**Background**

A university robotics laboratory teaches balance control and studies how a bicycle keeps itself upright. It needs a riderless bicycle that drives itself along campus paths and balances by steering alone, with no flywheel and no support wheels. Students start it by hand, run beside it and catch it.

**Goals**

- Balance from 3 m/s upward, and reach 20 km/h on the level.
- Steer 40 degrees each way, at up to 450 degrees a second and with up to 30 N m at the fork.
- Drive with a rated 350 W from a 36 V supply, and up to 40 N m at the wheel.
- Ride on level ground for an hour on one charge.
- Know the steering angle to half a degree, and count wheel travel at least every 100 mm.
- After an emergency stop, slow to walking pace within 15 m and keep its balance meanwhile. It must still brake if its supply fails.
- Ride off a 50 mm kerb without bottoming.
- Let a person beside it hold, steer and brake it by an ordinary saddle and handlebar.
- Carry the laboratory's computer and 11.6-inch screen, readable from behind.

**Constraints**

- Two machines a year. This is a middle-priced research tool: cost counts, but after reliability.
- At most 25 kg, so that two people can carry it up steps.
- It goes through an 800 mm door and into a lift 2.2 m deep.
- Dry weather only. It will fall on its side at walking pace and must ride on afterwards.
- Wear parts come from bicycle shops: 26-inch tyres (559 mm seat), 160 mm six-bolt discs, 27.2 mm seat post, handlebar of 25.4 mm at the clamp and 22 mm at the grips.
- The maker is a small metal workshop. There is no money for moulds or dies, and its boring tools are too short to pass through a long tube.

## Design

**How much steering it takes to stay up**

With its centre of mass about 0.6 m up, the machine tips with a time constant of √(0.6/9.81) = 0.25 s. A 10 degree correction at 450 degrees a second takes 22 ms, so the asked speed leaves time for sensing and for accelerating the fork.

To recover from a lean, the steering angle must be more than gL/(v² sin 65°) times the lean. With a wheelbase L of 1,295 mm at 3 m/s that is 1.56; at 1.5 m/s it is 6.2, and 45 degrees of lock then saves only a 7 degree lean. So 3 m/s is a real lower limit, and someone must catch the machine at the end of each run. The 65 degree head angle and 60 mm offset give 88 mm of trail.

**One steering, two shafts**

The simple layout puts fork, motor pulley and handlebar on one steerer. But its foot then ends in the crown, close over the tyre, and its top under the stem, which leaves no free shaft end for an angle sensor. I run the fork in a second tube 64 mm ahead of the head tube and keep the handlebar on a shaft of its own. A magnet sits in that shaft's open foot, with a 14-bit encoder under it. The price is a second shaft with its bearings, and a wheelbase about 70 mm longer, which asks for 5 to 6 percent more steering.

A rigid link joins 35 mm arms on the two shafts. It is 64 mm long, as far as the axes are apart, so both turn alike. Its load is highest at full lock: 30 N m / (0.035 m × cos 45°) = 1,212 N. The 7075 link is bowed 4 mm off the pin line, so its 16 × 5 mm section sees 1,212/80 + 1,212·4/213 = 38 MPa. A blow on the handlebar goes through the link to the fork's collar, which meets rubber at 45 degrees and steel at 52. The belt is not in that path, though it must drag the motor round.

A gearmotor in line with the handlebar shaft would take the place of the stem or of the angle sensor. I hang it under a deck behind the head tube and drive the handlebar shaft by toothed belt, 28 to 56 teeth. With 3,000 rpm and a 20:1 gearbox the shaft turns at 75 rpm, which is 450 degrees a second. Rated torque is 0.48 × 40 = 19 N m, or 15 after losses; 30 N m is for short peaks. The belt then pulls 30/0.0446 = 673 N, so I take the high-power 5 mm pitch, 25 mm wide. With 100 N left in the slack strand, the gearbox shaft carries √(773² + 100² + 2·773·100·cos 72°) = 810 N against 900 allowed, but only when it turns one way. With half the wrap on the motor and main pulleys counted to each side, the belt's path by the idler is about 1.8 times as long as the direct one. So a preload that leaves 100 N in the direct strand when that is slack leaves 290 N on the idler's side when the load reverses, and the shaft then carries √(963² + 290² + 2·963·290·cos 72°), about 1,090 N. That is too much: a gearbox with a stronger output bearing, or an outer bearing for its shaft, must be chosen before release. The motor's 1.6 kg sits 62 mm right of centre and moves the centre of mass by under 4 mm, which the controller trims out.

**A wheel that must also brake**

A plain hub motor with a 100 × 20 mm stator would need 127 kPa of magnetic shear to give 40 N m, far too much for air cooling. Geared 4.5:1 it needs 28 kPa. A fixed carrier with 24, 42 and 108 teeth of module 1 gives that ratio. At 40 N m each of the three planets passes 40/0.054/3 = 247 N, or about 81 MPa at the tooth root over 9 mm of face. The gears are 42CrMo4, hardened on sun and planets.

Geared hubs often have a one-way clutch. I leave it out and key the carrier to the axle, so that the motor can brake. The axle's flats therefore take torque both ways. Two closed steel arms hold them; if one did all the work, its screw 32 mm out would carry 1,250 N.

At 900 rpm in the motor the wheel turns at 200 rpm, or 24.9 km/h. A laser-cut ring with 36 slots, read by a photoelectric switch, marks every 58 mm of travel.

**Frame and fork**

A bought frame would save much welding. But the second tube has to be welded to its head tube, which softens an aged alloy, and the whole frame would need heat treatment again. So I build the frame from 6061 tube, TIG weld it, solution treat, align and age it to T6, and bore the seats last. The headset seats are only 15 mm deep, so each end is bored from its own side.

The fork has one coil spring, in the right leg, and a bought damper in the left. 3.4 mm wire in 36 coils gives about 5.3 N/mm. It is fitted 20 mm compressed, and over 80 mm of travel takes a mean 318 N × 0.08 m = 25 J. Half the machine dropping 50 mm and then sinking 80 mm brings 18 J. Each leg has two bushes, at 120 and 270 mm above the axle, to resist the side load of a wheel that sits off the legs' line.

**Battery, box and stopping**

Thirty 18650 cells, ten in series and three in parallel, hold 324 Wh. They lie in a tube above the down tube and dock one way only. The electronics go in a folded 5052 box on a welded rack over the rear wheel, where a person behind can read the screen and reach the lid. Shapes that would otherwise need moulds, such as tray, battery caps and screen case, are printed in PA12. Most flat parts are laser-cut, most round ones turned.

The stop button opens the coil circuit. The contactor drops, and a relay puts the motor's windings on three resistors, so the wheel brakes with no supply. From 25 km/h the machine holds ½ × 28.5 × 6.9² = 680 J, against 1 kJ a stop for the resistors. The steering stays live for 5 s more.

The harness leaves the box through one keyed round plug and follows the frame tubes. The motor's 7 mm lead runs through the hollow left end of the axle. The brake housings make loops by the handlebar, so that full lock does not pull them.

**Building it**

Bearings, belt, gearmotor, stator, damper, brake calipers and levers, rims, handlebar and saddle are bought. The frame is welded and bored first. Then come the headset cups, handlebar shaft and sensor, fork, link and pulley, deck and belt. The idler is lowered inside the belt, drawn outward by a screw and locked. Wheels, battery, rack and box follow; the hub motor is closed on its axle before its wheel is laced. For service the battery slides out after one screw, and six screws free the lid.

**Check against the brief**

- Balance from 3 m/s: to be tested.
- 20 km/h: met, 24.9 km/h.
- Steering: met on ratings for 45 degrees each way and 450 degrees a second at 15 N m. The motor gives 30 N m at peak, but overloads its gearbox shaft one way; missed until that bearing is changed.
- Drive: met on ratings, with 350 W, 36 V and 40 N m at peak.
- One hour: met on paper for level riding. At 20 km/h, with a rolling coefficient of 0.01 and 0.5 m² of drag area, it takes 12 N × 5.6 m/s = 67 W, or about 100 W from the battery. Of 324 W that leaves some 220 for the electronics and a steering motor rated at 150. At a steady 350 W the battery lasts 55 minutes at most.
- Steering angle to half a degree: to be tested. The encoder is far finer, but play in link and keys lies between it and the fork.
- Wheel travel: met, 58 mm.
- Stop within 15 m: I estimate 11 m from 25 km/h; to be tested. Below 3 m/s the steering can save only small leans. If the battery itself fails, the wheel still brakes but the steering is dead, and the machine falls: balance is missed there. So a small reserve battery must carry steering, sensors and controls for those 5 s, while the loss of the main one still drops the brake relay; its size, place and wiring have to be worked out. Neither it nor the change to weight below is in the model that follows yet; both must be settled before its release.
- 50 mm kerb: met on paper at the fork, 18 J against 25 J. The rear wheel has only its tyre; to be tested.
- Hold, steer and brake by hand: met for holding and braking, with two cable disc brakes. Steering by hand turns the motor back through 40:1; to be tested.
- Computer and screen: met; the screen tilts 45 degrees each way.
- 25 kg: missed. My sum of the pieces is about 28.5 kg, 17 of it in frame, rack, steering drive, battery and box. The 3.5 kg too many and the reserve's own weight must come out, but the steering unit's plates and bars and the box's sheet weigh under 4 kg in all and have to stand a fall. May the battery, about 2 kg, be carried up the steps separately, so that they need give only the rest? If not, frame, rack and fork must be lightened too.
- Door and lift: met, about 640 mm wide over the bar ends and 1,955 mm long.
- Falls: to be tested. Skid bars guard the steering unit's sides.
- Dry weather: met; the box has open vents and must stay out of rain.
- Shop parts: met. Discs and seat post are made here, but to the standard sizes, so that bought ones fit, once a long post is cut short.
- No moulds or dies: met. The rims' hollow section could need a die, so finished 559 mm rims with 32 and 36 holes are bought. At 542 mm effective diameter they take spokes of 263 and 207 mm.
- Short boring tools: met in the frame. The fork's lower bush seats end 177 mm down the leg and need a long counterbore. The workshop has none, so the welded lowers go out for this cut, at a price still to be asked.
- Cost: not costed.

design.py (build123d, millimetres) builds the pieces and their assembly, and ends with product, the parts list, where each made piece names the folder of its shop programs. Its other words: bodies: what moves as one, the first standing still; joins: how the copies of a body hold; joints: a tree, each at 0 in the pose drawn; stops: copies that meet at the end of a range; loops: pins that close a linkage; couples: gears, screws, belts and cables; rolls: how it runs on the floor; springs: their two ends; cables: drawn only; order: each copy with the way it comes from, and how far; show: about six seconds of the product at work; along: threaded on before the wire is fixed; yearly: how many are made in a year; spec: the ratings, loads, sizes and flows of such a product; drives: what moves each axis; balances: it walks, flies, swims or balances. Part 1 of 5:

FILE: design.py
"""Self-riding bicycle: a 26-inch hardtail that balances by steering, driven by a geared hub motor."""
import math
from collections import namedtuple

from build123d import *


# ---------------------------------------------------------------- sizes
# x runs forward from the rear axle, y to the left, z up.
PRESS, HEAVY_PRESS = 0.04, 0.08  # interference on the diameter: of reamed or shouldered seats, and of those that carry load by friction
BEARING_PRESS = 0.02  # N7 housings
SEAT_16, SEAT_28, SEAT_32, SEAT_35 = [(d - BEARING_PRESS) / 2 for d in (16, 28, 32, 35)]  # radii of the seats for GE 8, 6001 and 6902, 6002 and 6003 bearings
SEAT_22 = 21.99 / 2  # 608 bearing in steel, ground to M6
PRINT_PLAY, VENT_D = 0.3, 3  # room in printed seats; the hole that lets a welded hollow breathe
PITCH = {3: 0.5, 4: 0.7, 5: 0.8, 6: 1.0, 8: 1.25}  # ISO metric coarse
CLEAR = {3: 3.4, 4: 4.5, 5: 5.5, 6: 6.6, 8: 9}  # ISO 273 medium
Key = namedtuple("Key", "d start length width height sunk rise")  # d: of its shaft; sunk and rise: depths of the keyways in shaft and hub
KEY_4, KEY_5, KEY_8 = (4, 4, 2.5, 1.8), (5, 5, 3, 2.3), (8, 5, 3.1, 2)  # DIN 6885; the 8 is of the low form, for hollow shafts

# Wheels
WHEEL_R, TYRE_W, TYRE_WALL = 330, 50, 3
RIM_SEAT, RIM_TIP, RIM_WELL, RIM_INNER, RIM_W, RIM_BED = 279.5, 285.5, 276.5, 268, 25, 2  # ISO 5775 bead seat 559
NIPPLE_HOLE, ACCESS_HOLE, VALVE_HOLE = 4.8, 9.5, 8.5
SPOKE_D, SPOKE_HOLE, SPOKE_ELBOW, SPOKE_HEAD, FLANGE_T = 2, 2.6, 4.4, 1.85, 3.2
Lacing = namedtuple("Lacing", "count radius flange crosses length")
FRONT_LACING, REAR_LACING = Lacing(32, 29, 23.6, 3, 263), Lacing(36, 70.5, 21.9, 1, 207)
FRONT_VALVE, REAR_VALVE = 31, 66  # where the valves stand, degrees up from forward
DISC_D, DISC_T, DISC_PCD, DISC_BORE = 160, 2, 44, 34  # six-bolt disc standard
IS_SPACING, CALIPER_FACE, CALIPER_LEAD = 51, 14.5, 25  # the pads lie so many degrees round from the far hole
Mount = namedtuple("Mount", "near far angle")  # IS 2000: each hole's distance from the axle; the far one stands so many degrees up from forward
FRONT_MOUNT, REAR_MOUNT = Mount(49.7, 87.3, 160), Mount(39.9, 78.1, 75)
RING_OD, RING_ID, RING_T, RING_Y = 512, 452, 1.5, 8
RING_SLOTS, RING_SLOT, RING_CLIPS = 36, (20, 8), 9
RING_R = (RING_OD + RING_ID) / 4

# Front hub, 100 over the end caps, 9 mm through bolt
FRONT_OLD, FRONT_DISC, DISC_FLANGE, HUB_END, HUB_FLANGE_D = 100, 39.5, 8, 39, 68

# Hub motor, 135 over the axle washers; along its axle, + to the left
REAR_OLD, REAR_DISC, AXLE_SHOULDER, AXLE_END, AXLE_THREAD, AXLE_FLATS, AXLE_BORE, MOTOR_LEAD = 135, 52, 65, 100, 14, 10, 7.5, 7
ARM_T, ARM_L, ARM_ANGLE = 6, 32, 50  # torque arms
MODULE, SUN_TEETH, PLANET_TEETH, RING_TEETH, BACKLASH = 1, 24, 42, 108, 0.1
PLANET_R = MODULE * (SUN_TEETH + PLANET_TEETH) / 2
GEAR_Z, GEAR_W, SUN_BORE = -21, 9, 17.4
SHELL_D, SHELL_BORE, RING_SEAT, SHELL_RIM, SHELL_FLANGE, SHELL_MOUTH, COVER_PCD = 124, 118.8, 118, 134, 150, 30, 126
STATOR_D, STATOR_BORE, STATOR_Z, STATOR_W, STATOR_SLOTS = 100, 56, 2, 20, 18
BELL_D, BELL_Z, BELL_PCD, MAGNET_D = 114, -8, 39, 110
CARRIER_Z, CARRIER_HUB, CARRIER_T, CARRIER_D, CABLE_SLOT = -39, 16, 6, 84, (26, 46)  # the slot ends inside the seal
CARRIER_KEY, STATOR_KEY, CORE_KEY = Key(15, CARRIER_Z, CARRIER_HUB, *KEY_4), Key(17, 15.5, 8, *KEY_4), Key(STATOR_BORE, STATOR_Z + 1, 8, *KEY_4)
HALL_Z, HALL_IN, HALL_OUT, HALL_SPAN, HALL_SCREW_R, HALL_SCREW_ANGLE = 25, 15, 54, 130, 22, 42

# Frame
BB_X, BB_Z, BB_D, BB_W = 461, 295, 48, 68  # BSA shell, left empty
SEAT_ANGLE, SEAT_TUBE, SEAT_TUBE_D, POST_D = 72, 440, 32, 27.2  # 27.2 seat post standard
SEAT_TUBE_WALL, POST_SEAT, POST_FROM, POST_TOP, POST_NECK = 2.5, 100, 350, 630, 22.2
SEAT_SLIT, PINCH_H, PINCH_EAR, SLIT = 28, 15, 24, 2.5
TOP_D, TOP_AT, TOP_ANGLE, TOP_KNEE, TOP_BEND, TOP_S = 35, 379, 27, 210, 1000, 684
DOWN_D, DOWN_ANGLE, DOWN_KNEE, DOWN_BEND, DOWN_S = 45, 54, 520, 200, 604
MAIN_WALL, TUBE_WALL, CHAIN_STAY_D, SEAT_STAY_D, MONOSTAY_D = 1.5, 2, 20, 16, 22
DROPOUT_T, STAY_SLOT, CHAIN_STAY_X, CHAIN_STAY_Y = 8, 26, 35, 23
STAY_Y = (REAR_OLD + DROPOUT_T) / 2
STAY_ANGLE, SEAT_STAY_FROM, SEAT_STAY_RUN, SEAT_STAY_Y = 45, (30, 374), 335, 36
BRIDGE_D, BRIDGE_W = 25, 92
BOSS_AT, BOSS_SPACING, BOSS_H = 270, 64, 4  # bottle bosses, M5, 64 apart
SENSOR_ALONG, SENSOR_UP, SENSOR_TAB_T = 207, 24, 3

# Steering; "s" is measured up the steering axis from the front axle, "a" forward of it
WHEELBASE, HEAD_ANGLE, OFFSET, STEER, STEER_LOCK = 1295, 65, 60, -38, 45
BAR_A = -64  # the handlebar shaft runs in the frame's own head tube, behind the fork
HEAD_D, HEAD_BORE, HEAD_S, HEAD_TOP, FORK_TUBE_TOP = 40, 34, 547, 708, 698  # EC34 headsets
CUP_D, CUP_H, CUP_SPIGOT, CUP_SEAT, CUP_FLOOR, HEADSET, COVER_H = 46, 9, 12, 15, 3, (30, 41, 7), 3
STEERER_D, STEERER_BORE, STAR_SEAT, RACE_S = 28.6, 19, 20, 537  # 1 1/8 inch steerers
STEERER_TOP, SLEEVE_TOP, SHAFT_FROM, SHAFT_TOP = 778, 781, 534, 870
SADDLE_S, SADDLE_T, WING_FRONT = (550, 639), 12, -45  # the lower and the upper saddle
WING_SCREWS, WING_DOWELS, DOWEL = ((-51, -107), (-64,)), (-79, -51), (5, 12)
Belt = namedtuple("Belt", "pitch width back groove depth cords face")  # cords: pitch less outside diameter; face: length of the pulley's grooves
MAIN_BELT = Belt(5, 25, 1.7, 3.1, 2.2, 1.14, 27)  # HTD 5M; the pitch line round the three pulleys is 580 long
MAIN_TEETH, MOTOR_TEETH, TOOTH_EDGE, MAIN_S, MAIN_HUB = 56, 28, 0.5, 743, (44, 12)
FLANGE_D, FLANGE_BORE, PULLEY_FLANGE, PULLEY_CAP_T, PULLEY_TOP = 52, 36, 2, 4, MAIN_S + MAIN_BELT.face
COLLAR_S, COLLAR_T, LINK_R, LINK_EYE, LINK_INSIDE, LINK_BALL = 711, 18, 35, 24, 4, (13, 8, 5)  # GE 8: its ball, and the widths of its two rings
LINK_S = COLLAR_S + COLLAR_T
STOP_ANGLE, STOP_FACE, BUFFER_Y, STOP_Y, BUFFER_DOWN, STOP_BAR_T = 52, 39, 27, 44, 10, 15  # the collar meets rubber at the lock, and steel at the stop angle
MOTOR_A, MOTOR_Y, MOTOR_D, MOTOR_PCD, MOTOR_PILOT, MOTOR_SHAFT, MOTOR_SHOULDER, MOTOR_END = -180.5, 62, 60, 52, 40, 14, 737, 767  # face of a size 60 planetary gearbox
KEY_ROOM = 1  # the steerer's key ends so far inside each face of the collar, so that the top cap's preload passes it by
STEERER_KEY, SHAFT_KEY, MOTOR_KEY = Key(STEERER_D, COLLAR_S + KEY_ROOM, COLLAR_T - 2 * KEY_ROOM, *KEY_8), Key(STEERER_D, MAIN_S + 2, 36, *KEY_8), Key(MOTOR_SHAFT, 740, 25, *KEY_5)
DECK_S, DECK_T, DECK_A, DECK_SCREWS, DECK_TAB, TENSION, NUT_PLATE = 732, 8, (-215, -145), (-208, -162), 24, 8, (26, 22, 12)
IDLER_SEATS = (MAIN_S + 1, PULLEY_TOP - 10)  # two 6902 bearings
SENSOR_D, SENSOR_H, SENSOR_PCD, SENSOR_S, SENSOR_FLOOR, HOLDER_POST = 40, 8, 34, 528.5, 5, (10, 34)
SIDE_Y, SIDE_T = 95, 4
SIDE_OUTLINE = [(-261, 568), (-249, 567), (-249, 547), (-225, 547), (-225, 555), (-240, 555), (-240, 568), (-150, 568), (-128, 548), (-42, 544), (-36, 730), (-214, 746), (-216, 720), (-226, 718)]
CABLE_CLIPS = [(-132, 658, -90), (-125, 584, -15), (-64, 571, -10)]  # inside the right plate: a, s, and the way that the lead runs
HOUSING_D, HOUSING_Y, P_CLIP_W, P_CLIP_T, P_CLIP_REACH = 5, 84, 10, 0.8, 11  # the brake housings pass the bracket in its front corners, each in a P-clip
SKID_A, SKID_S, SKID_L, SKID_H, SKID_T, SKID_SPAN = -199, 577, 100, 18, 4, 84
BRACKET_AT, BRACKET_SLOPE, BRACKET_L, BRACKET_H, BRACKET_T, BRACKET_SCREW, REAR_BAR_AT = (-226, 748), 20, 290, 25, 8, (-52, 720), 2
STEM_S, STEM_H, STEM_L, STEM_EAR, STEM_BOLTS, FACE_T = 829, 44, 90, 26, (13, 17), 18
GRIP_D, BAR_CLAMP, BAR_BULGE, BAR_BEND, CLAMP_GAP = 22, 25.4, 40, 90, 1  # 22 mm grips and the 25.4 clamp standard
BAR_HALF = [(0, 50, 0), (-4, 125, 14), (-32, 310, 14)]
GRIP_L, HORN_W, LEVER_W, LEVER_DIP, LEVER_PIVOT, LEVER_PULL = 115, 22, 16, 45, 30, 26

# Fork
LEG_A, LEG_Y, TRAVEL = 25, 65, 80
CROWN_S, CROWN_H, CROWN_RISE, CROWN_TOP, CROWN_BOSS, CROWN_END, CROWN_ARM = 411, 42, 19, 474, 44, 39, 26
CROWN_LIP, CROWN_KEY = 2, Key(HEADSET[0], CROWN_S + CROWN_RISE + 2, STEERER_KEY.length, *KEY_8)
STANCHION_D, STANCHION_BORE, STANCHION_S, CAP_THREAD = 28, 24, 118, 25
LEG_D, LEG_BORE, LEG_S, LEG_TOP, LEG_COLLAR, WIPER_H = 38, 33, 15, 297, 40, 7
BUSH_S, BUSH_D, BUSH_L, LEG_WAIST = (120, 270), (32, 33), 20, 30  # the lower and the upper bush
FOOT_S, FOOT_TOP, ROD_D, PISTON_S, PISTON_H, SPRING_TOP = 5, 25, 10, 133, 8, 441
SPRING_D, SPRING_WIRE, SPRING_COILS, SPRING_FREE = 22.5, 3.4, 36, 320
ARCH_S, ARCH_T, ARCH_A, ARCH_TOP, ARCH_INNER, ARCH_EDGE = 272, 15, 41, 372, 344, 4
FORK_TAB_T = 6

# Battery: 10S3P of 18650 cells, 36 V 9 Ah; along the down tube
BATTERY_AT, BATTERY_OFF, BATTERY_D, BATTERY_L, BATTERY_WALL = 170, 87, 90, 240, 2
BASE_H, DOCK_H, DOME_H, CAP_SPIGOT, CAP_SCREW_Z = 26, 18, 55, 14, 7
CELL_D, CELL_L, CELL_RING, CELLS, LAYERS, HOLDER_H, HOLDER_LIP = 18.4, 65, 32, 10, 3, 9, 2.5
LAYER = CELL_L + 2 * HOLDER_LIP
VALLEY, BUS_R, BUS_W, NICKEL_T = 180 / CELLS, 39.3, 6, 0.3  # between two cells, a strip joins the three layers' links
RAIL_W, RAIL_H, RAIL_FROM, RAIL_TO, DOCK_SCREWS, LOCK_Z = 20, 15, -30, 275, (-12, 40), 255

# Rack, tray and control box
RACK_Y, RACK_TOP, RACK_TUBE, RACK_WALL, RACK_X, RACK_BARS = REAR_OLD / 2 + DROPOUT_T + 4, 716, 15, 1.5, (-212, 88), (-202, -62, 78)
RACK_EYE, FOOT_EDGE, STRUT_D, STRUTS = 378, 400, 8, {"rear": (-24, -190), "middle": (-12, -56), "front": (16, 61)}
RACK_LEG_X, RACK_LEG_D, SLEEVE_Z, SLEEVE_SECTION, RACK_STAY_T, RACK_BOLTS = 2, 10, 545, (20, 14), 4, (-135, 28)
SIDE_RAIL_Z, GUSSET = 686, (22, 36, 3)
TRAY_L, TRAY_W, TRAY_H, TRAY_R, TRAY_WALL = 378, 222, 36, 25, 2.5
BOX_X, BOX_L, BOX_W, BOX_H, BOX_T, LID_T, BOX_LIP = -68, 354, 200, 108, 1.5, 2, 18
LID_SCREWS = [(x, y) for x in (-155, 0, 155) for y in (-88, 88)]
BOX_BOLTS = [(x - BOX_X, y) for x in RACK_BOLTS for y in (-RACK_Y, RACK_Y)]
STOP_AT, POST_AT, KEY_AT, STRIP_AT, LID_GROMMETS = (109, -60), (-31, 0), (-112, 0), (62, 5), [(20, -25), (-70, 35)]
POST_H, POST_PCD, LUG_W = 112, 18, 10
SCREEN_L, SCREEN_W, SCREEN_X, SCREEN_Z, CASE_H, BEZEL_T, SCREEN_TILT = 172, 290, 16, 29, 15, 2.5, 19
PANEL, SCREEN_WINDOW, PANEL_SUNK = (152, 266, 6), (145, 257), 6.7  # 11.6 inch panel, under a foam gasket
SCREEN_SCREWS = [(SCREEN_X + x, y) for x in (-79, 79) for y in (-139, 139)]
SOCKET_Y, SOCKET_Z, SOCKET_D = -55, 53, 30
REAR_PARTS = {"switch": (-55, 71), "fuse": (-15, 29), "socket": (45, 53)}  # y and z on the rear panel
REAR_GROMMETS, FRONT_GROMMET = [(-5, 86), (62, 86)], (-12, 44)
FAN_AT, FAN, FAN_HOLES, VENT_X = (-120, 55), 60, 50, 115
CHASSIS = (334, 162, 4)
# Modules on the chassis: x, y, length, width, height, screw spacing along x
MODULES = {"hub controller": (100, 38, 105, 65, 35, 117), "steering driver": (100, -40, 100, 60, 25, 112), "converter 12 V": (-122, 55, 56, 34, 22, 68),
           "converter 5 V": (-122, 16, 56, 34, 22, 68), "contactor": (-122, -24, 32, 32, 40, 44), "receiver": (-122, -66, 44, 26, 13, 56), "inertial sensor": (-20, 6, 36, 24, 14, 48)}
# Modules on the left wall, their screws one above the other: x, z, and sizes as before
WALL_MODULES = {"brake relay": (-36, 72, 36, 38, 32, 48), "brake resistor": (7, 72, 36, 42, 16, 48), "steering relay": (45, 72, 36, 28, 26, 48), "fuse block": (73, 75, 36, 22, 24, 48)}
BOARD_AT, BOARD, BOARD_HOLES, STANDOFF_H = (-14, -44), (88, 70, 1.6), (80, 62), 10
# Plugs on the interface board: x, y and turn
BOARD_PLUGS = {"fan": (-30, 29, 0), "coil": (-16, 29, 0), "stop": (0, 29, 0), "imu": (14, 29, 0), "computer": (27, 29, 0), "supply": (-38, 16, 90), "mode": (-38, 3, 90), "receiver": (-38, -12, 90),
               "harness": (38, 12, 90), "hub": (38, -12, 90), "steering": (24, -28, 0), "strip": (8, -28, 0)}
HALL_PLUG_R, HALL_SENSOR_R, HALL_SENSOR_STEP = 34, 51, 48  # 48 degrees are 120 electrical degrees on 20 poles
RANGE_AT, RANGE_SIZE, RANGE_HOLES = (32, 678), 22, (-6, 14)  # range sensor under the bracket's front corner: a and s, its cube, and its screws' place and spacing
RANGE_TAB, RANGE_TAB_T, RANGE_TAB_SCREWS = [(2, 723), (40, 720), (40, 676), (28, 662), (8, 662)], 3, [(10, 713), (32, 711)]
INLINE_AT, INLINE_SLOPE, INLINE_L = (128, -43, 702.5), 17, 108  # the hub motor's plug, over the right rack stay
COMPUTER_AT, COMPUTER, COMPUTER_HOLES = (-14, 47), (85, 56, 1.6), (58, 49)  # Raspberry Pi hole pattern
MOUNT_ALONG, MOUNT_W, MOUNT_PLATE, MOUNT_EAR = 190, 26, (66, 40, 4), 24  # antenna mount on the top tube

# ---------------------------------------------------------------- helpers
X, Y, Z = Vector(1, 0, 0), Vector(0, 1, 0), Vector(0, 0, 1)
BOTTOM, TOP = (Align.CENTER, Align.CENTER, Align.MIN), (Align.CENTER, Align.CENTER, Align.MAX)
Drilled = namedtuple("Drilled", "at along d depth tap sink reamed", defaults=(0, 0, False))  # tap: thread depth; sink: countersink diameter
Cope = namedtuple("Cope", "at axis d")


def sin(angle):
    return math.sin(math.radians(angle))


def cos(angle):
    return math.cos(math.radians(angle))


def polar(r, angle, z=0):
    return Vector(r * cos(angle), r * sin(angle), z)


def point(place, *at):
    return (place * Pos(*at)).position


def way(place, direction):
    return point(place, *direction) - place.position


def facing(at, z_dir, x_dir=None):
    return Plane(Vector(at), x_dir=x_dir, z_dir=Vector(z_dir)).location


def side_view(x, z, angle=0, y=0):
    """A place in the side view: local x at that angle above forward, local z to the right."""
    return Pos(x, y, z) * Rot(90, 0, 0) * Rot(0, 0, angle)


def outline(points, plane=Plane.XY, radius=0):
    """A polygon; a third number at a corner is its chamfer, and radius rounds all corners."""
    corners = []
    for k, p in enumerate(points):
        here = Vector(p[0], p[1])
        near = (points[k - 1], points[(k + 1) % len(points)])
        corners += [here + (Vector(q[0], q[1]) - here).normalized() * p[2] for q in near] if len(p) > 2 else [here]
    if sum(a.cross(b).Z for a, b in zip(corners, corners[1:] + corners[:1])) < 0:
        corners.reverse()
    with BuildSketch(plane) as sketch:
        Polygon(*[(c.X, c.Y) for c in corners], align=None)
        if radius:
            fillet(sketch.vertices(), radius)
    return sketch.sketch


def half_section(*points):
    """Half the section of a round piece, as (radius, z) or (radius, z, chamfer)."""
    return outline(points, Plane.XZ)


def sleeve_section(bore, outside, z0, z1, edge=0.0):
    c = (edge,) if edge else ()
    return half_section((bore / 2, z0, *c), (outside / 2, z0, *c), (outside / 2, z1, *c), (bore / 2, z1, *c))


def round_bar(a, b, d, mode=Mode.ADD):
    a, b = Vector(a), Vector(b)
    with Locations(facing(a, b - a)):
        Cylinder(d / 2, (b - a).length, align=BOTTOM, mode=mode)


def block(xs, ys, zs, mode=Mode.ADD):
    with Locations((min(xs), min(ys), min(zs))):
        Box(abs(xs[1] - xs[0]), abs(ys[1] - ys[0]), abs(zs[1] - zs[0]), align=Align.MIN, mode=mode)


def tapped(at, along, size, depth, through=False):
    return Drilled(Vector(at), Vector(along), size, depth + (0 if through else 3 * PITCH[size]), depth)


def clearance(at, along, size, depth, sunk=False):
    return Drilled(Vector(at), Vector(along), CLEAR[size], depth, 0, round(2.24 * size + 0.1, 1) * sunk)


def drill(holes):
    """Cuts plain, countersunk and tapped holes; under a blind thread lies its core hole."""
    tools = []
    for h in holes:
        plane, r = Plane(Vector(h.at), z_dir=Vector(h.along)), h.d / 2
        tools.append(Solid.make_cylinder(r, h.tap or h.depth, plane))
        if h.tap and h.depth > h.tap:
            tools.append(Solid.make_cylinder(r - PITCH[h.d] / 2, h.depth, plane))
        if h.sink:
            tools.append(Solid.make_cone(h.sink / 2, r, h.sink / 2 - r, plane))
    add(tools, mode=Mode.SUBTRACT)


def cope(copes):
    """Cuts the saddle in which a tube or lug meets another tube."""
    for c in copes:
        round_bar(c.at - c.axis * 150, c.at + c.axis * 150, c.d, Mode.SUBTRACT)


def cope_for(place, at, axis, d):
    back = place.inverse()
    return Cope(point(back, *at), way(back, axis), d)


def tube(points, d, wall=0.0, bend=0):
    """A straight or bent tube or rod through the given corners."""
    points = [Vector(p) for p in points]
    with BuildLine() as line:
        FilletPolyline(points, radius=bend) if len(points) > 2 else Line(*points)
    with BuildSketch(Plane(points[0], z_dir=points[1] - points[0])) as section:
        Circle(d / 2)
        if wall:
            Circle(d / 2 - wall, mode=Mode.SUBTRACT)
    sweep(section.sketch, line.wire())


def key_place(key, turn=0):
    return facing(polar(key.d / 2 - key.sunk, turn, key.start + key.length / 2), polar(1, turn), Z)


def shaft_keyway(key, turn=0):
    with BuildSketch(Plane(key_place(key, turn))) as slot:
        SlotOverall(key.length, key.width)
    extrude(slot.sketch, key.height, mode=Mode.SUBTRACT)


def hub_keyway(key, z0, z1):
    block((0, key.d / 2 + key.rise), (-key.width / 2, key.width / 2), (z0, z1), Mode.SUBTRACT)


def clip_groove(z):
    """DIN 471 groove in a shaft of 15, above z."""
    return [(7.5, z), (7.15, z), (7.15, z + 1.1), (7.5, z + 1.1)]


def gear_flank(teeth, root, tip, backlash):
    """Radius and half the tooth's angle at root, middle and tip of a 20 degree involute flank."""
    pitch = MODULE * teeth / 2
    base = pitch * cos(20)
    involute = lambda r: math.degrees(math.tan(a := math.acos(min(base / r, 1))) - a)
    half = math.degrees((math.pi * MODULE / 2 - backlash) / (2 * pitch)) + involute(pitch)
    radii = (max(base, pitch - root), pitch, pitch + tip)
    return [(r, half - involute(r)) for r in radii]


def gear_outline(teeth, root=1.25, tip=1.0, backlash=BACKLASH, turn=0):
    flank, step, floor = gear_flank(teeth, root * MODULE, tip * MODULE, backlash), 360 / teeth, MODULE * (teeth / 2 - root)
    edges = []
    for k in range(teeth):
        mid = turn + k * step
        up, down = [polar(r, mid - a) for r, a in flank], [polar(r, mid + a) for r, a in reversed(flank)]
        gap = [down[-1], polar(flank[0][0], mid + step - flank[0][1])]
        if flank[0][0] > floor + 1e-6:
            gap[1:1] = [polar(floor, mid + flank[0][1]), polar(floor, mid + step - flank[0][1])]
        edges += [Edge.make_three_point_arc(*up), Edge.make_line(up[-1], down[0]), Edge.make_three_point_arc(*down)]
        edges += [Edge.make_line(a, b) for a, b in zip(gap, gap[1:])]
    return Face(Wire(edges))


def pulley_r(belt, teeth):
    """Outside radius of a toothed pulley."""
    return round(teeth * belt.pitch / math.pi - belt.cords, 2) / 2


def pulley_grooves(belt, teeth):
    r, half = pulley_r(belt, teeth), belt.groove / 2
    with BuildSketch() as grooves:
        with PolarLocations(r - belt.depth + belt.groove, teeth):
            SlotOverall(2 * belt.groove, belt.groove)
        with PolarLocations(r - TOOTH_EDGE, teeth):
            Polygon((0, -half), (TOOTH_EDGE, -half - TOOTH_EDGE), (TOOTH_EDGE, half + TOOTH_EDGE), (0, half), align=None)
    extrude(grooves.sketch, belt.face, mode=Mode.SUBTRACT)


def belt_outline(wheels, grow):
    """The line that runs round (centre, radius) wheels, given anticlockwise."""
    normals = []
    for (a, ra), (b, rb) in zip(wheels, wheels[1:] + wheels[:1]):
        run = b - a
        normals.append(math.degrees(math.atan2(run.Y, run.X) - math.acos((ra - rb) / run.length)))
    edges = []
    for k, (c, r) in enumerate(wheels):
        start, wrap = normals[k - 1], (normals[k] - normals[k - 1]) % 360
        c2, r2 = wheels[(k + 1) % len(wheels)]
        edges.append(Edge.make_three_point_arc(*[c + polar(r + grow, start + wrap * f) for f in (0, 0.5, 1)]))
        edges.append(Edge.make_line(c + polar(r + grow, normals[k]), c2 + polar(r2 + grow, normals[k])))
    return Face(Wire(edges))


# ---------------------------------------------------------------- skeleton
REAR = Pos(0, 0, WHEEL_R) * Rot(-90, 0, 0)  # on the rear axle, local z to the left
REAR_WHEEL = REAR * Rot(0, 0, -REAR_VALVE)
CAMBER = math.degrees(math.asin(sin(STEER) * cos(HEAD_ANGLE)))
FRONT_Z = (WHEEL_R - TYRE_W / 2) * cos(CAMBER) + TYRE_W / 2 + OFFSET * (1 - cos(STEER)) * cos(HEAD_ANGLE)
HEAD = Pos(WHEELBASE, 0, FRONT_Z) * Rot(0, HEAD_ANGLE - 90, 0) * Pos(-OFFSET, 0, 0)
UP, AHEAD = way(HEAD, Z), way(HEAD, X)
FORK = HEAD * Rot(0, 0, STEER)
BAR_AXIS = HEAD * Pos(BAR_A, 0, 0)
BAR = BAR_AXIS * Rot(0, 0, STEER)
HANDLEBAR = BAR * Pos(STEM_L, 0, STEM_S + STEM_H / 2)
FRONT = FORK * Pos(OFFSET, 0, 0) * Rot(-90, 0, 0)
FRONT_WHEEL = FRONT * Rot(0, 0, -FRONT_VALVE)
RIGHT_LEG, LEFT_LEG = LEGS = [FORK * Pos(LEG_A, y, 0) for y in (-LEG_Y, LEG_Y)]
MOTOR, IDLER = [HEAD * Pos(MOTOR_A, y, 0) for y in (-MOTOR_Y, MOTOR_Y)]
LINK = HEAD * Pos(X * BAR_A + polar(LINK_R, 90 + STEER, LINK_S))  # from the handlebar's pin, along x to the fork's
BRACKET = HEAD * Pos(BRACKET_AT[0], 0, BRACKET_AT[1]) * Rot(0, 90 - HEAD_ANGLE - BRACKET_SLOPE, 0)

BB = Vector(BB_X, 0, BB_Z)
SEAT = side_view(BB_X, BB_Z, 180 - SEAT_ANGLE)
SEAT_UP = way(SEAT, X)
SEAT_AXIS = facing(BB, SEAT_UP, way(SEAT, -Y))
TOP_START = BB + SEAT_UP * TOP_AT
TOP_TUBE = side_view(TOP_START.X, TOP_START.Z, TOP_ANGLE)
DOWN_TUBE = side_view(BB_X, BB_Z, DOWN_ANGLE)
TOP_PATH = [Vector(), X * TOP_KNEE, point(TOP_TUBE.inverse() * BAR_AXIS, 0, 0, TOP_S)]
DOWN_PATH = [Vector(), X * DOWN_KNEE, point(DOWN_TUBE.inverse() * BAR_AXIS, 0, 0, DOWN_S)]
BRIDGE = Vector(SEAT_STAY_FROM[0] + SEAT_STAY_RUN * cos(STAY_ANGLE), 0, SEAT_STAY_FROM[1] + SEAT_STAY_RUN * sin(STAY_ANGLE))
MONOSTAY = side_view(BRIDGE.X, BRIDGE.Z, STAY_ANGLE)
MONOSTAY_L = (BB - BRIDGE).cross(SEAT_UP).Y / way(MONOSTAY, X).cross(SEAT_UP).Y
CHAIN_STAY_Z = WHEEL_R + (BB_Z - WHEEL_R) * CHAIN_STAY_X / BB_X
CHAIN_STAY_ENDS = [(Vector(CHAIN_STAY_X, k * STAY_Y, CHAIN_STAY_Z), BB + Y * k * CHAIN_STAY_Y) for k in (-1, 1)]
SEAT_STAY_ENDS = [(Vector(SEAT_STAY_FROM[0], k * STAY_Y, SEAT_STAY_FROM[1]), BRIDGE + Y * k * SEAT_STAY_Y) for k in (-1, 1)]
CHAIN_STAYS, SEAT_STAYS = [[facing(a, (b - a).cross(Y) * k, b - a) for (a, b), k in zip(ends, (1, -1))] for ends in (CHAIN_STAY_ENDS, SEAT_STAY_ENDS)]
CHAIN_STAY_L, SEAT_STAY_L = [(ends[0][1] - ends[0][0]).length for ends in (CHAIN_STAY_ENDS, SEAT_STAY_ENDS)]
CHAIN_SPLAY, SEAT_SPLAY = [math.degrees(math.asin((STAY_Y - y) / run)) for y, run in ((CHAIN_STAY_Y, CHAIN_STAY_L), (SEAT_STAY_Y, SEAT_STAY_L))]
SENSOR = CHAIN_STAYS[0] * Pos(SENSOR_ALONG, 0, SENSOR_UP) * Rot(90, 0, 0)  # local z outward, y up

BATTERY = facing(point(DOWN_TUBE, BATTERY_AT, BATTERY_OFF, 0), way(DOWN_TUBE, X), way(DOWN_TUBE, -Y))  # local x toward the down tube
RAIL_BACK = BATTERY_OFF - DOWN_D / 2 - BOSS_H
RAIL_FACE = RAIL_BACK - RAIL_H
BOSS_Z = [BOSS_AT - BATTERY_AT + k * BOSS_SPACING for k in (0, 1)]
BOX = Pos(BOX_X, 0, RACK_TOP + TRAY_H)
FLOOR = BOX * Pos(0, 0, BOX_T + CHASSIS[2])
LID = BOX * Pos(0, 0, BOX_H + LID_T)
SCREEN = LID * Pos(*POST_AT, POST_H) * Rot(0, -SCREEN_TILT, 0)
TOP_KINK = math.degrees(math.atan2(TOP_PATH[2].Y, TOP_PATH[2].X - TOP_KNEE))
TOP_STRAIGHT = TOP_KNEE + TOP_BEND * math.tan(math.radians(TOP_KINK / 2))
# In the top tube's bend: local x along the tube, z up
MOUNT = TOP_TUBE * Pos(TOP_STRAIGHT, -TOP_BEND, 0) * Rot(0, 0, math.degrees((TOP_STRAIGHT - MOUNT_ALONG) / TOP_BEND)) * Pos(0, TOP_BEND, 0) * Rot(-90, 0, 0)
RACK_UNDER = RACK_TOP - RACK_TUBE
TOP_FRONT = TOP_TUBE * Pos(X * TOP_KNEE) * Rot(0, 0, TOP_KINK)
RANGE = Pos(point(HEAD, RANGE_AT[0], -SIDE_Y - SIDE_T, RANGE_AT[1]))  # it looks level, straight ahead
INLINE = facing(INLINE_AT, (cos(INLINE_SLOPE), 0, -sin(INLINE_SLOPE)), Y)

# Cable ties: the tube's place and diameter, where along it, and the cables under the tie (angle from the tube's y, distance from its axis, diameter)
Tied = namedtuple("Tied", "place d along cables")
TIES = {"Top tube tie": Tied(TOP_TUBE, TOP_D, (85,), {"rear brake": (158, 23.4, HOUSING_D), "display": (171, 22.6, 3.5), "range": (180, 22.4, 3)}),
        "Seat tube tie": Tied(SEAT, SEAT_TUBE_D, (290,), {"gearmotor": (-12, 19.1, 6), "battery": (10, 19.6, 7), "wheel sensor": (29, 17.9, 3.5)}),
        "Down tube tie": Tied(DOWN_TUBE, DOWN_D, (420,), {"gearmotor": (180, 25.6, 6)}),
        "Stay tie": Tied(SEAT_STAYS[1], SEAT_STAY_D, (140, 270), {"hub motor": (-126, 11.6, MOTOR_LEAD), "rear brake": (-92, 10.6, HOUSING_D)}),
        "Leg tie": Tied(LEFT_LEG * Rot(0, -90, 0), LEG_D, (200,), {"front brake": (20, 21.6, HOUSING_D)})}


def lacing(wheel):
    """Places of the spokes and of their nipples, in the wheel; the valve stands on +x."""
    spokes, nipples = [], []
    for k in range(wheel.count):
        flange, lead = (1, -1)[k % 2], (1, -1)[k // 2 % 2]
        angle = (k + 0.5) * 360 / wheel.count
        eye = polar(wheel.radius, angle + lead * wheel.crosses * 720 / wheel.count, flange * wheel.flange)
        hole, head = polar(RIM_INNER + RIM_BED / 2, angle), Z * flange * lead
        for _ in range(6):
            run = (hole - eye + head * SPOKE_ELBOW).normalized()
            head = (head - run * head.dot(run)).normalized()
        slant = run.dot(polar(1, angle))
        spokes.append(facing(eye, head, run))
        nipples.append(facing(hole + run * (RIM_BED / 2 + 3 * math.sqrt(1 - slant**2)) / slant, run))
    return spokes, nipples


FRONT_SPOKES, FRONT_NIPPLES = lacing(FRONT_LACING)
REAR_SPOKES, REAR_NIPPLES = lacing(REAR_LACING)
CLIP_SPOKE = REAR_SPOKES[1] * Pos(0, 0, -SPOKE_ELBOW)
CLIP_GRIP = point(CLIP_SPOKE, REAR_LACING.length - (RIM_INNER + 3 - RING_R), 0, 0)
CLIP_ANGLE = math.degrees(math.atan2(CLIP_GRIP.Y, CLIP_GRIP.X))
CLIP_SCREW, CLIP_H = 2.7, 13
RING_PLACES = [Rot(0, 0, CLIP_ANGLE + k * 360 / RING_CLIPS) * Pos(RING_R, 0, -RING_Y) for k in range(RING_CLIPS)]
SPOKE_IN_CLIP = RING_PLACES[0].inverse() * CLIP_SPOKE
CLIP_SLIT = Z.cross(way(SPOKE_IN_CLIP, X)).normalized()


# ---------------------------------------------------------------- frame
TOP_COPES = [cope_for(TOP_TUBE, TOP_START, SEAT_UP, SEAT_TUBE_D), cope_for(TOP_TUBE, point(BAR_AXIS, 0, 0, TOP_S), UP, HEAD_D)]
DOWN_COPES = [Cope(Vector(), Z, BB_D), cope_for(DOWN_TUBE, BB, SEAT_UP, SEAT_TUBE_D), cope_for(DOWN_TUBE, point(BAR_AXIS, 0, 0, DOWN_S), UP, HEAD_D)]
DOWN_HOLES = [Drilled(Vector(BATTERY_AT + z, DOWN_D / 2, 0), -Y, 8, 5) for z in BOSS_Z]
SEAT_COPES = [Cope(Vector(), Z, BB_D)]
MONOSTAY_COPES = [Cope(Vector(), Z, BRIDGE_D), cope_for(MONOSTAY, BRIDGE + way(MONOSTAY, X) * MONOSTAY_L, SEAT_UP, SEAT_TUBE_D)]
CHAIN_STAY_COPES = [cope_for(CHAIN_STAYS[0], CHAIN_STAY_ENDS[0][1], Y, BB_D)]
SEAT_STAY_COPES = [cope_for(SEAT_STAYS[0], SEAT_STAY_ENDS[0][1], Y, BRIDGE_D)]


HEAD_VENTS = [Drilled(Vector(-HEAD_D / 2, 0, s - HEAD_S), X, VENT_D, 4) for s in (DOWN_S, TOP_S)]
MONOSTAY_VENTS = [Drilled(Vector(MONOSTAY_L / 2, -MONOSTAY_D / 2, 0), Y, VENT_D, TUBE_WALL + 0.5)]


def head_tube_section(length, stock=0.0):
    """stock: what the lathe leaves in the cups' seats, which are bored after welding."""
    seat, free, out, lead = HEAD_BORE / 2 - stock, HEAD_BORE / 2 - 0.5, HEAD_D / 2, 0.5 + stock
    return half_section((seat, 0, lead), (out, 0, 0.3), (out, length, 0.3), (seat, length, lead), (seat, length - CUP_SEAT), (free, length - CUP_SEAT), (free, CUP_SEAT), (seat, CUP_SEAT))


def make_head_tube():
    with BuildPart() as part:
        revolve(head_tube_section(HEAD_TOP - HEAD_S), Axis.Z)
        drill(HEAD_VENTS)
    return part.part


def make_top_tube():
    with BuildPart() as part:
        tube(TOP_PATH, TOP_D, MAIN_WALL, TOP_BEND)
        cope(TOP_COPES)
    return part.part


def make_down_tube():
    with BuildPart() as part:
        tube(DOWN_PATH, DOWN_D, MAIN_WALL, DOWN_BEND)
        cope(DOWN_COPES)
        drill(DOWN_HOLES)
    return part.part


def make_seat_tube():
    with BuildPart() as part:
        tube([Vector(), X * SEAT_TUBE], SEAT_TUBE_D, SEAT_TUBE_WALL)
        round_bar(X * (SEAT_TUBE - POST_SEAT), X * SEAT_TUBE, POST_D, Mode.SUBTRACT)
        cope(SEAT_COPES)
        with BuildSketch(Plane(X * SEAT_TUBE, x_dir=X, z_dir=Y)):
            SlotOverall(2 * SEAT_SLIT, SLIT)
        extrude(amount=SEAT_TUBE_D, mode=Mode.SUBTRACT)
    return part.part


def make_bracket_shell():
    with BuildPart() as part:
        revolve(sleeve_section(34, BB_D, -BB_W / 2, BB_W / 2, 0.5), Axis.Z)  # no cranks are fitted, so the bore has no thread
    return part.part


def stay_slot(splay):
    with BuildSketch() as slot:
        SlotOverall(2 * STAY_SLOT, DROPOUT_T, rotation=-splay)
    extrude(slot.sketch, CHAIN_STAY_D, both=True, mode=Mode.SUBTRACT)


def make_chain_stay():
    with BuildPart() as part:
        tube([Vector(), X * CHAIN_STAY_L], CHAIN_STAY_D, TUBE_WALL)
        cope(CHAIN_STAY_COPES)
        stay_slot(CHAIN_SPLAY)
    return part.part


def make_seat_stay():
    with BuildPart() as part:
        tube([Vector(), X * SEAT_STAY_L], SEAT_STAY_D, TUBE_WALL)
        cope(SEAT_STAY_COPES)
        stay_slot(SEAT_SPLAY)
    return part.part


def make_monostay():
    with BuildPart() as part:
        tube([Vector(), X * MONOSTAY_L], MONOSTAY_D, TUBE_WALL)
        cope(MONOSTAY_COPES)
        drill(MONOSTAY_VENTS)
    return part.part


BRIDGE_HOLES = [tapped(Z * k * BRIDGE_W / 2, Z * -k, 5, 11) for k in (1, -1)]


def make_bridge():
    with BuildPart() as part:
        revolve(half_section((0, -BRIDGE_W / 2), (BRIDGE_D / 2, -BRIDGE_W / 2, 0.5), (BRIDGE_D / 2, BRIDGE_W / 2, 0.5), (0, BRIDGE_W / 2)), Axis.Z)
        drill(BRIDGE_HOLES)
    return part.part


def caliper_holes(mount):
    """The near and the far IS 2000 hole in the side view, from the axle."""
    apart = math.degrees(math.acos((mount.near**2 + mount.far**2 - IS_SPACING**2) / (2 * mount.near * mount.far)))
    return [polar(mount.near, mount.angle + apart), polar(mount.far, mount.angle)]


def stay_tab(start, angle, width):
    """The two corners of a dropout's tongue in a stay's slot."""
    end = Vector(start[0], start[1] - WHEEL_R) + polar(STAY_SLOT - DROPOUT_T / 2, angle)
    return [tuple(end + polar(k * width / 2, angle + 90))[:2] for k in (-1, 1)]


DROPOUT_FRONT = [*stay_tab((CHAIN_STAY_X, CHAIN_STAY_Z), math.degrees(math.atan2(BB_Z - WHEEL_R, BB_X)), 24), (34, 20), *stay_tab(SEAT_STAY_FROM, STAY_ANGLE, 20)]
DROPOUT_TAPS = [tapped((0, RACK_EYE - WHEEL_R, DROPOUT_T), -Z, 5, DROPOUT_T, True), tapped(polar(ARM_L, ARM_ANGLE, DROPOUT_T), -Z, 6, DROPOUT_T, True)]  # for rack and torque arm
REAR_MOUNT_HOLES = [clearance(p, Z, 6, DROPOUT_T, True) for p in caliper_holes(REAR_MOUNT)]


def axle_slot():
    with BuildSketch() as slot:
        Circle(AXLE_THREAD / 2 + 0.1)
        Rectangle(AXLE_FLATS + 0.2, 20, mode=Mode.INTERSECT)
        Rectangle(AXLE_FLATS + 0.2, 30, align=(Align.CENTER, Align.MAX))
    extrude(slot.sketch, DROPOUT_T, mode=Mode.SUBTRACT)


def make_right_dropout():
    with BuildPart() as part:
        extrude(outline([(-20, -18), (9, -18), (9, -56), (29, -56), (32, -18), *DROPOUT_FRONT, (14, 59), (-12, 59), (-20, 20)], radius=4), DROPOUT_T)
        axle_slot()
        drill([*DROPOUT_TAPS, Drilled(Vector(19, -45, 0), Z, 9, DROPOUT_T)])  # the empty derailleur hanger
    return part.part


def make_left_dropout():
    with BuildPart() as part:
        extrude(outline([(-20, -18), (30, -18), *DROPOUT_FRONT, (30, 86), (13, 87), (-25, 45), (-25, 28), (-20, 20)], radius=4), DROPOUT_T)
        axle_slot()
        drill(DROPOUT_TAPS + REAR_MOUNT_HOLES)
    return part.part


def make_torque_arm():  # its closed eye takes the motor's torque both ways, and keeps the axle in its slot
    with BuildPart() as part:
        extrude(belt_outline([(Vector(), 14), (polar(ARM_L, ARM_ANGLE), 8)], 0), ARM_T, dir=Z)
        with BuildSketch():
            Circle(AXLE_THREAD / 2 + 0.1)
            Rectangle(AXLE_FLATS + 0.05, 20, mode=Mode.INTERSECT)
        extrude(amount=ARM_T, mode=Mode.SUBTRACT)
        with Locations(polar(ARM_L, ARM_ANGLE)):
            Hole(3.05)
    return part.part


def make_sensor_tab():
    with BuildPart() as part:
        with BuildSketch():
            Circle(12)
            Rectangle(24, SENSOR_UP - CHAIN_STAY_D / 2, align=(Align.CENTER, Align.MAX))
            Circle(6.2, mode=Mode.SUBTRACT)
        extrude(amount=SENSOR_TAB_T)
    return part.part


BOSS_HOLES = [tapped(Z * BOSS_H, -Z, 5, BOSS_H + 6, True)]


def make_bottle_boss():
    with BuildPart() as part:
        revolve(half_section((0, -6), (3.95, -6, 0.3), (3.95, 0), (6, 0), (6, BOSS_H, 0.3), (0, BOSS_H)), Axis.Z)
        drill(BOSS_HOLES)
    return part.part


def make_seat_post():
    length, r = POST_TOP - POST_FROM, POST_D / 2 - 0.03
    with BuildPart() as part:
        revolve(half_section((9, 0), (r, 0, 1), (r, length - 36), (POST_NECK / 2, length - 30), (POST_NECK / 2, length, 0.5), (9, length)), Axis.Z)
    return part.part


PINCH_HOLES = [clearance((-PINCH_EAR, -10, PINCH_H / 2), Y, 6, 10), tapped((-PINCH_EAR, 10, PINCH_H / 2), -Y, 6, 10, True)]


def make_seat_clamp():
    with BuildPart() as part:
        with BuildSketch() as plan:
            Circle(SEAT_TUBE_D / 2 + 3)
            Rectangle(PINCH_EAR + 8, 20, align=(Align.MAX, Align.CENTER))
            fillet(plan.vertices().filter_by(lambda v: v.X < 0 and abs(v.Y) > 5), 3)
            Circle(SEAT_TUBE_D / 2, mode=Mode.SUBTRACT)
            Rectangle(PINCH_EAR + 8, SLIT, align=(Align.MAX, Align.CENTER), mode=Mode.SUBTRACT)
        extrude(amount=PINCH_H)
        drill(PINCH_HOLES)
    return part.part


# ---------------------------------------------------------------- steering unit
def make_fork_tube():
    with BuildPart() as part:
        revolve(head_tube_section(FORK_TUBE_TOP - HEAD_S), Axis.Z)
    return part.part


def wing_holes(level):
    """Screws and a dowel for each side plate, in the lower (0) or the upper (1) saddle."""
    screws_ = [tapped((a, k * SIDE_Y, SADDLE_T / 2), Y * -k, 6, 13.5) for k in (-1, 1) for a in WING_SCREWS[level]]
    return screws_ + [Drilled(Vector(WING_DOWELS[level], k * SIDE_Y, SADDLE_T / 2), Y * -k, DOWEL[0], DOWEL[1] - SIDE_T + 3, reamed=True) for k in (-1, 1)]


HOLDER_TAPS = [tapped((BAR_A + HOLDER_POST[0], k * HOLDER_POST[1], 0), Z, 4, SADDLE_T, True) for k in (-1, 1)]
SADDLE_HOLES = [wing_holes(0) + HOLDER_TAPS, wing_holes(1)]


def saddle_plate(level, wing_back):
    half = [(BAR_A + 0.5, 30), *wing_back, (WING_FRONT, SIDE_Y), (WING_FRONT, 70), (-34, 34), (-10, 22)]
    with BuildPart() as part:
        extrude(outline(half + [(a, -y) for a, y in reversed(half)]), SADDLE_T)
        fillet(part.edges().filter_by(Axis.Z).filter_by(lambda e: 25 < abs(e.center().Y) < 80), 12)
        with Locations((0, 0), (BAR_A, 0)):
            Hole(HEAD_D / 2)
        drill(SADDLE_HOLES[level])
    return part.part


def make_lower_saddle():  # both saddles are welded to head tube and fork tube
    return saddle_plate(0, [(-72, 68), (-90, 78), (-114, 78), (-114, SIDE_Y)])


def make_clamp_saddle():
    return saddle_plate(1, [(-72, 70), (-72, SIDE_Y)])


def make_headset_cup():
    seat, spigot = (HEADSET[1] - BEARING_PRESS) / 2, (HEAD_BORE + HEAVY_PRESS) / 2
    with BuildPart() as part:
        revolve(half_section((15.5, -CUP_SPIGOT), (spigot, -CUP_SPIGOT, 0.5), (spigot, 0), (CUP_D / 2, 0, 1), (CUP_D / 2, CUP_H, 0.5), (seat, CUP_H, 0.5),
                             (seat, CUP_FLOOR), (18, CUP_FLOOR), (18, CUP_FLOOR - 1), (15.5, CUP_FLOOR - 1)), Axis.Z)
    return part.part


def make_dust_cover():
    with BuildPart() as part:
        revolve(half_section((15.05, 0, 0.3), (16.5, 0), (16.5, 1), (22.5, 1), (22.5, COVER_H, 0.8), (15.05, COVER_H)), Axis.Z)
    return part.part


def steerer_top(tube_top, end, stem_top):
    """From the upper bearing's journal to the end, and down the bore."""
    step, r = tube_top + CUP_FLOOR + HEADSET[2] + 2, STEERER_D / 2 - 0.02
    journal = HEADSET[0] / 2 - 0.015  # the upper bearing slides on it, to take its preload
    return [(journal, RACE_S), (journal, step - 0.7), (r, step), (r, end, 0.5), (STAR_SEAT / 2, end, 0.5), (STAR_SEAT / 2, stem_top - 26), (STEERER_BORE / 2, stem_top - 26)]


def make_steerer():  # a pilot lets its key enter the crown before the press begins
    foot, seat, pilot = CROWN_S + CROWN_RISE, (HEADSET[0] + HEAVY_PRESS) / 2, HEADSET[0] / 2 - 0.05
    with BuildPart() as part:
        revolve(half_section((STEERER_BORE / 2, foot, 0.5), (pilot, foot, 0.8), (pilot, foot + 7), (seat, foot + 8), (seat, CROWN_TOP), (16.5, CROWN_TOP), (16.5, RACE_S),
                             *steerer_top(FORK_TUBE_TOP, STEERER_TOP, SLEEVE_TOP)), Axis.Z)
        shaft_keyway(CROWN_KEY)
        shaft_keyway(STEERER_KEY)
    return part.part


def make_handlebar_shaft():
    with BuildPart() as part:
        revolve(half_section((STEERER_BORE / 2, SHAFT_FROM, 0.5), (16.5, SHAFT_FROM, 0.5), (16.5, RACE_S), *steerer_top(HEAD_TOP, SHAFT_TOP, STEM_S + STEM_H)), Axis.Z)
        shaft_keyway(SHAFT_KEY)
    return part.part


COLLAR_HOLES = [clearance((-PINCH_EAR, 10, COLLAR_T / 2), -Y, 6, 10), tapped((-PINCH_EAR, -10, COLLAR_T / 2), Y, 6, 10, True), tapped((0, LINK_R, COLLAR_T), -Z, 8, COLLAR_T, True)]


def make_stop_collar():  # the fork's steering arm; it pinches the steerer, which keeps the bearings preloaded, and its two flanks meet the stops squarely
    flank = [tuple(polar(STOP_FACE, STOP_ANGLE) + polar(along, STOP_ANGLE + 90))[:2] for along in (10, 49.5)]
    half = [(22, 10), *flank, (-13, 20), (-16, 10), (-PINCH_EAR - 8, 10)]
    with BuildPart() as part:
        with BuildSketch() as plan:
            add(outline(half + [(x, -y) for x, y in reversed(half)]))
            tips = plan.vertices().filter_by(lambda v: abs(v.Y) > 50)
            fillet(plan.vertices() - tips, 3)
            fillet(plan.vertices().filter_by(lambda v: abs(v.Y) > 50), 2)
            Circle(STEERER_D / 2, mode=Mode.SUBTRACT)
            Rectangle(PINCH_EAR + 8, SLIT, align=(Align.MAX, Align.CENTER), mode=Mode.SUBTRACT)
        extrude(amount=COLLAR_T)
        hub_keyway(STEERER_KEY, 0, COLLAR_T)
        drill(COLLAR_HOLES)
    return part.part

LINK_PINS = [(0, 0), (-BAR_A, 0)]


def make_steering_link():  # as long as the two axes are apart, so fork and handlebar turn alike; bowed to pass both shafts
    with BuildPart() as part:
        with BuildSketch() as plan:
            with Locations(*LINK_PINS):
                Circle(LINK_EYE / 2)
            with Locations((0, -LINK_INSIDE)):
                Rectangle(-BAR_A, LINK_EYE / 2 + LINK_INSIDE, align=Align.MIN)
            fillet(plan.vertices().filter_by(lambda v: abs(v.Y + LINK_INSIDE) < 0.01), 6)
            with Locations(*LINK_PINS):
                Circle(SEAT_16, mode=Mode.SUBTRACT)
        extrude(amount=LINK_BALL[2])
    return part.part


def make_link_spacer():
    height = MAIN_S - LINK_S - LINK_BALL[1]
    with BuildPart() as part:
        revolve(half_section((4.1, 0), (5.5, 0), (7, 1.5), (7, height, 0.3), (4.1, height)), Axis.Z)
    return part.part


def main_pulley_section():
    r, face, top, bore = pulley_r(MAIN_BELT, MAIN_TEETH), MAIN_BELT.face, MAIN_BELT.face + MAIN_HUB[1], STEERER_D / 2
    return half_section((bore, 0, 0.5), (r, 0), (r, face), (MAIN_HUB[0] / 2, face), (MAIN_HUB[0] / 2, top, 0.5), (bore, top, 0.5))


HUB_SCREW_Z = MAIN_BELT.face + MAIN_HUB[1] / 2
MAIN_WINDOWS = [Drilled(polar(31, 90 + 36 * k, MAIN_BELT.face), -Z, 15, MAIN_BELT.face) for k in range(1, 10)]
MAIN_PULLEY_HOLES = [tapped(Y * LINK_R, Z, 8, 13), *[tapped(polar(MAIN_HUB[0] / 2, a, HUB_SCREW_Z), polar(-1, a), 6, 9, True) for a in (0, -90)]]


def make_main_pulley():  # also the handlebar's steering arm; set screws take the play from its key
    with BuildPart() as part:
        revolve(main_pulley_section(), Axis.Z)
        pulley_grooves(MAIN_BELT, MAIN_TEETH)
        hub_keyway(SHAFT_KEY, 0, MAIN_BELT.face + MAIN_HUB[1])
        drill(MAIN_WINDOWS + MAIN_PULLEY_HOLES)
    return part.part


MOTOR_PULLEY_R = pulley_r(MAIN_BELT, MOTOR_TEETH)
MOTOR_PULLEY_HOLES = [tapped((MOTOR_PULLEY_R, 0, 10), -X, 4, MOTOR_PULLEY_R - MOTOR_SHAFT / 2, True)]


def small_pulley(foot):
    """From the foot of the flange's spigot round to the top of the teeth, which begin at z = 0."""
    spigot = (FLANGE_BORE + PRESS) / 2
    return [(spigot, foot, 0.4), (spigot, 0), (MOTOR_PULLEY_R, 0), (MOTOR_PULLEY_R, MAIN_BELT.face)]


def motor_pulley_section():
    foot, bore = MOTOR_SHOULDER - MAIN_S, MOTOR_SHAFT / 2
    return half_section((bore, foot, 0.5), *small_pulley(foot), (bore, MAIN_BELT.face, 0.5))


def make_motor_pulley():
    with BuildPart() as part:
        revolve(motor_pulley_section(), Axis.Z)
        pulley_grooves(MAIN_BELT, MOTOR_TEETH)
        hub_keyway(MOTOR_KEY, MOTOR_SHOULDER - MAIN_S, MAIN_BELT.face)
        drill(MOTOR_PULLEY_HOLES)
    return part.part


def idler_pulley_section():
    lower, upper = IDLER_SEATS[0] + 7 - MAIN_S, IDLER_SEATS[1] - MAIN_S
    return half_section((SEAT_28, -PULLEY_FLANGE, 0.5), *small_pulley(-PULLEY_FLANGE), (SEAT_28, MAIN_BELT.face, 0.5), (SEAT_28, upper), (12.5, upper), (12.5, lower), (SEAT_28, lower))


def make_idler_pulley():  # the belt runs midway between its bearings
    with BuildPart() as part:
        revolve(idler_pulley_section(), Axis.Z)
        pulley_grooves(MAIN_BELT, MOTOR_TEETH)
    return part.part


def make_pulley_flange():
    with BuildPart() as part:
        revolve(sleeve_section(FLANGE_BORE, FLANGE_D, 0, PULLEY_FLANGE, 0.3), Axis.Z)
    return part.part


PULLEY_CAP_HOLES = [clearance(Z * PULLEY_CAP_T, -Z, 5, PULLEY_CAP_T, True)]
CAP_RIM = [(FLANGE_D / 2, 0, 0.5), (FLANGE_D / 2, PULLEY_CAP_T, 1.5), (0, PULLEY_CAP_T)]


def make_pulley_cap():
    with BuildPart() as part:
        revolve(half_section((0, 0), *CAP_RIM), Axis.Z)
        drill(PULLEY_CAP_HOLES)
    return part.part


IDLER_SPIGOT = 2.8
IDLER_CAP_HOLES = [Drilled(Z * -IDLER_SPIGOT, Z, 24, IDLER_SPIGOT)]


def make_idler_cap():  # hollow under its middle, for the shaft's end and circlip
    spigot = SEAT_28 + PRESS / 2
    with BuildPart() as part:
        revolve(half_section((0, -IDLER_SPIGOT), (spigot, -IDLER_SPIGOT, 0.4), (spigot, 0), *CAP_RIM), Axis.Z)
        drill(IDLER_CAP_HOLES)
    return part.part


def spacer(outside, length):
    with BuildPart() as part:
        revolve(sleeve_section(STEERER_D + 0.1, outside, 0, length, 0.4), Axis.Z)
    return part.part


def make_steerer_sleeve():
    return spacer(33, SLEEVE_TOP - LINK_S)


BAR_STACK_S = HEAD_TOP + CUP_FLOOR + HEADSET[2] + COVER_H


def make_pulley_spacer():
    return spacer(33, MAIN_S - BAR_STACK_S)


def make_stem_spacer():
    return spacer(34, STEM_S - PULLEY_TOP - MAIN_HUB[1])


TOP_CAP_T = 4
TOP_CAP_HOLES = [clearance(Z * TOP_CAP_T, -Z, 6, TOP_CAP_T + 2)]


def make_top_cap():
    with BuildPart() as part:
        revolve(half_section((0, -2), (14.2, -2, 0.5), (14.2, 0), (17, 0), (17, TOP_CAP_T, 2), (0, TOP_CAP_T)), Axis.Z)
        drill(TOP_CAP_HOLES)
    return part.part


MOTOR_BOLTS = [polar(MOTOR_PCD / 2, 90 * k) for k in range(4)]
GEARMOTOR_HOLES = [clearance(p + Vector(MOTOR_A, -MOTOR_Y, DECK_T), -Z, 5, DECK_T, True) for p in MOTOR_BOLTS]
DECK_HOLES = [tapped((a, k * SIDE_Y, DECK_T / 2), Y * -k, 4, 10.5) for a in DECK_SCREWS for k in (-1, 1)]


def make_deck():  # its tabs lie in the side plates' notches; the idler's slot gives the belt 4 of slack and 4 of take-up
    with BuildPart() as part:
        with BuildSketch():
            with Locations((sum(DECK_A) / 2, 0)):
                Rectangle(DECK_A[1] - DECK_A[0], 2 * SIDE_Y)
            with Locations((MOTOR_A, 0)):
                Rectangle(DECK_TAB, 2 * (SIDE_Y + SIDE_T) - 0.4)
            with Locations((MOTOR_A, 7)):
                RectangleRounded(44, 62, 8, mode=Mode.SUBTRACT)
            with Locations((MOTOR_A, -MOTOR_Y)):
                Circle(MOTOR_PILOT / 2 + 0.1, mode=Mode.SUBTRACT)
            with Locations((MOTOR_A, MOTOR_Y)):
                SlotCenterToCenter(TENSION, CLEAR[8], rotation=90, mode=Mode.SUBTRACT)
        extrude(amount=DECK_T)
        drill(DECK_HOLES + GEARMOTOR_HOLES)
    return part.part


NUT_PLATE_HOLES = [clearance(Vector(), Z, 8, NUT_PLATE[2]), tapped((0, NUT_PLATE[1], NUT_PLATE[2] / 2), -Y, 5, 14)]
DRAW_SCREW = (MOTOR_A, DECK_S - NUT_PLATE[2] / 2)


def make_nut_plate():  # slides under the deck: the draw screw pulls the idler outward, and the idler's screw locks it
    with BuildPart() as part:
        block((-NUT_PLATE[0] / 2, NUT_PLATE[0] / 2), (-NUT_PLATE[0] / 2, NUT_PLATE[1]), (0, NUT_PLATE[2]))
        fillet(part.edges().filter_by(Axis.Z), 3)
        drill(NUT_PLATE_HOLES)
    return part.part


IDLER_FOOT, IDLER_CLIP = DECK_S + DECK_T, IDLER_SEATS[1] + 7.05
IDLER_SHAFT_HOLES = [tapped(Z * IDLER_FOOT, Z, 8, 14)]


def make_idler_shaft():  # stands still on the deck
    with BuildPart() as part:
        revolve(half_section((0, IDLER_FOOT), (13, IDLER_FOOT, 0.3), (13, MAIN_S, 0.3), (9, MAIN_S), (9, IDLER_SEATS[0]), (7.5, IDLER_SEATS[0]), *clip_groove(IDLER_CLIP),
                             (7.5, PULLEY_TOP - 0.6, 0.4), (0, PULLEY_TOP - 0.6)), Axis.Z)
        drill(IDLER_SHAFT_HOLES)
    return part.part


def make_idler_sleeve():  # between the inner rings, so that the circlip holds both
    with BuildPart() as part:
        revolve(sleeve_section(15.1, 18, IDLER_SEATS[0] + 7, IDLER_SEATS[1]), Axis.Z)
    return part.part


MAGNET_S = SENSOR_S + 1
MAGNET_HOLES = [Drilled(Z * MAGNET_S, Z, 6.1, 3)]
SENSOR_SCREWS = [polar(SENSOR_PCD / 2, a, SENSOR_S) for a in (0, 180)]


def make_magnet_plug():  # in the foot of the handlebar shaft, so that no belt lies between sensor and fork
    r = STEERER_BORE / 2 - 0.05
    with BuildPart() as part:
        revolve(half_section((0, MAGNET_S), (11.5, MAGNET_S, 0.5), (11.5, SHAFT_FROM), (r, SHAFT_FROM), (r, SHAFT_FROM + 8, 0.5), (0, SHAFT_FROM + 8)), Axis.Z)
        drill(MAGNET_HOLES)
    return part.part


HOLDER_SCREWS = [Vector(HOLDER_POST[0], k * HOLDER_POST[1], SENSOR_S) for k in (-1, 1)]
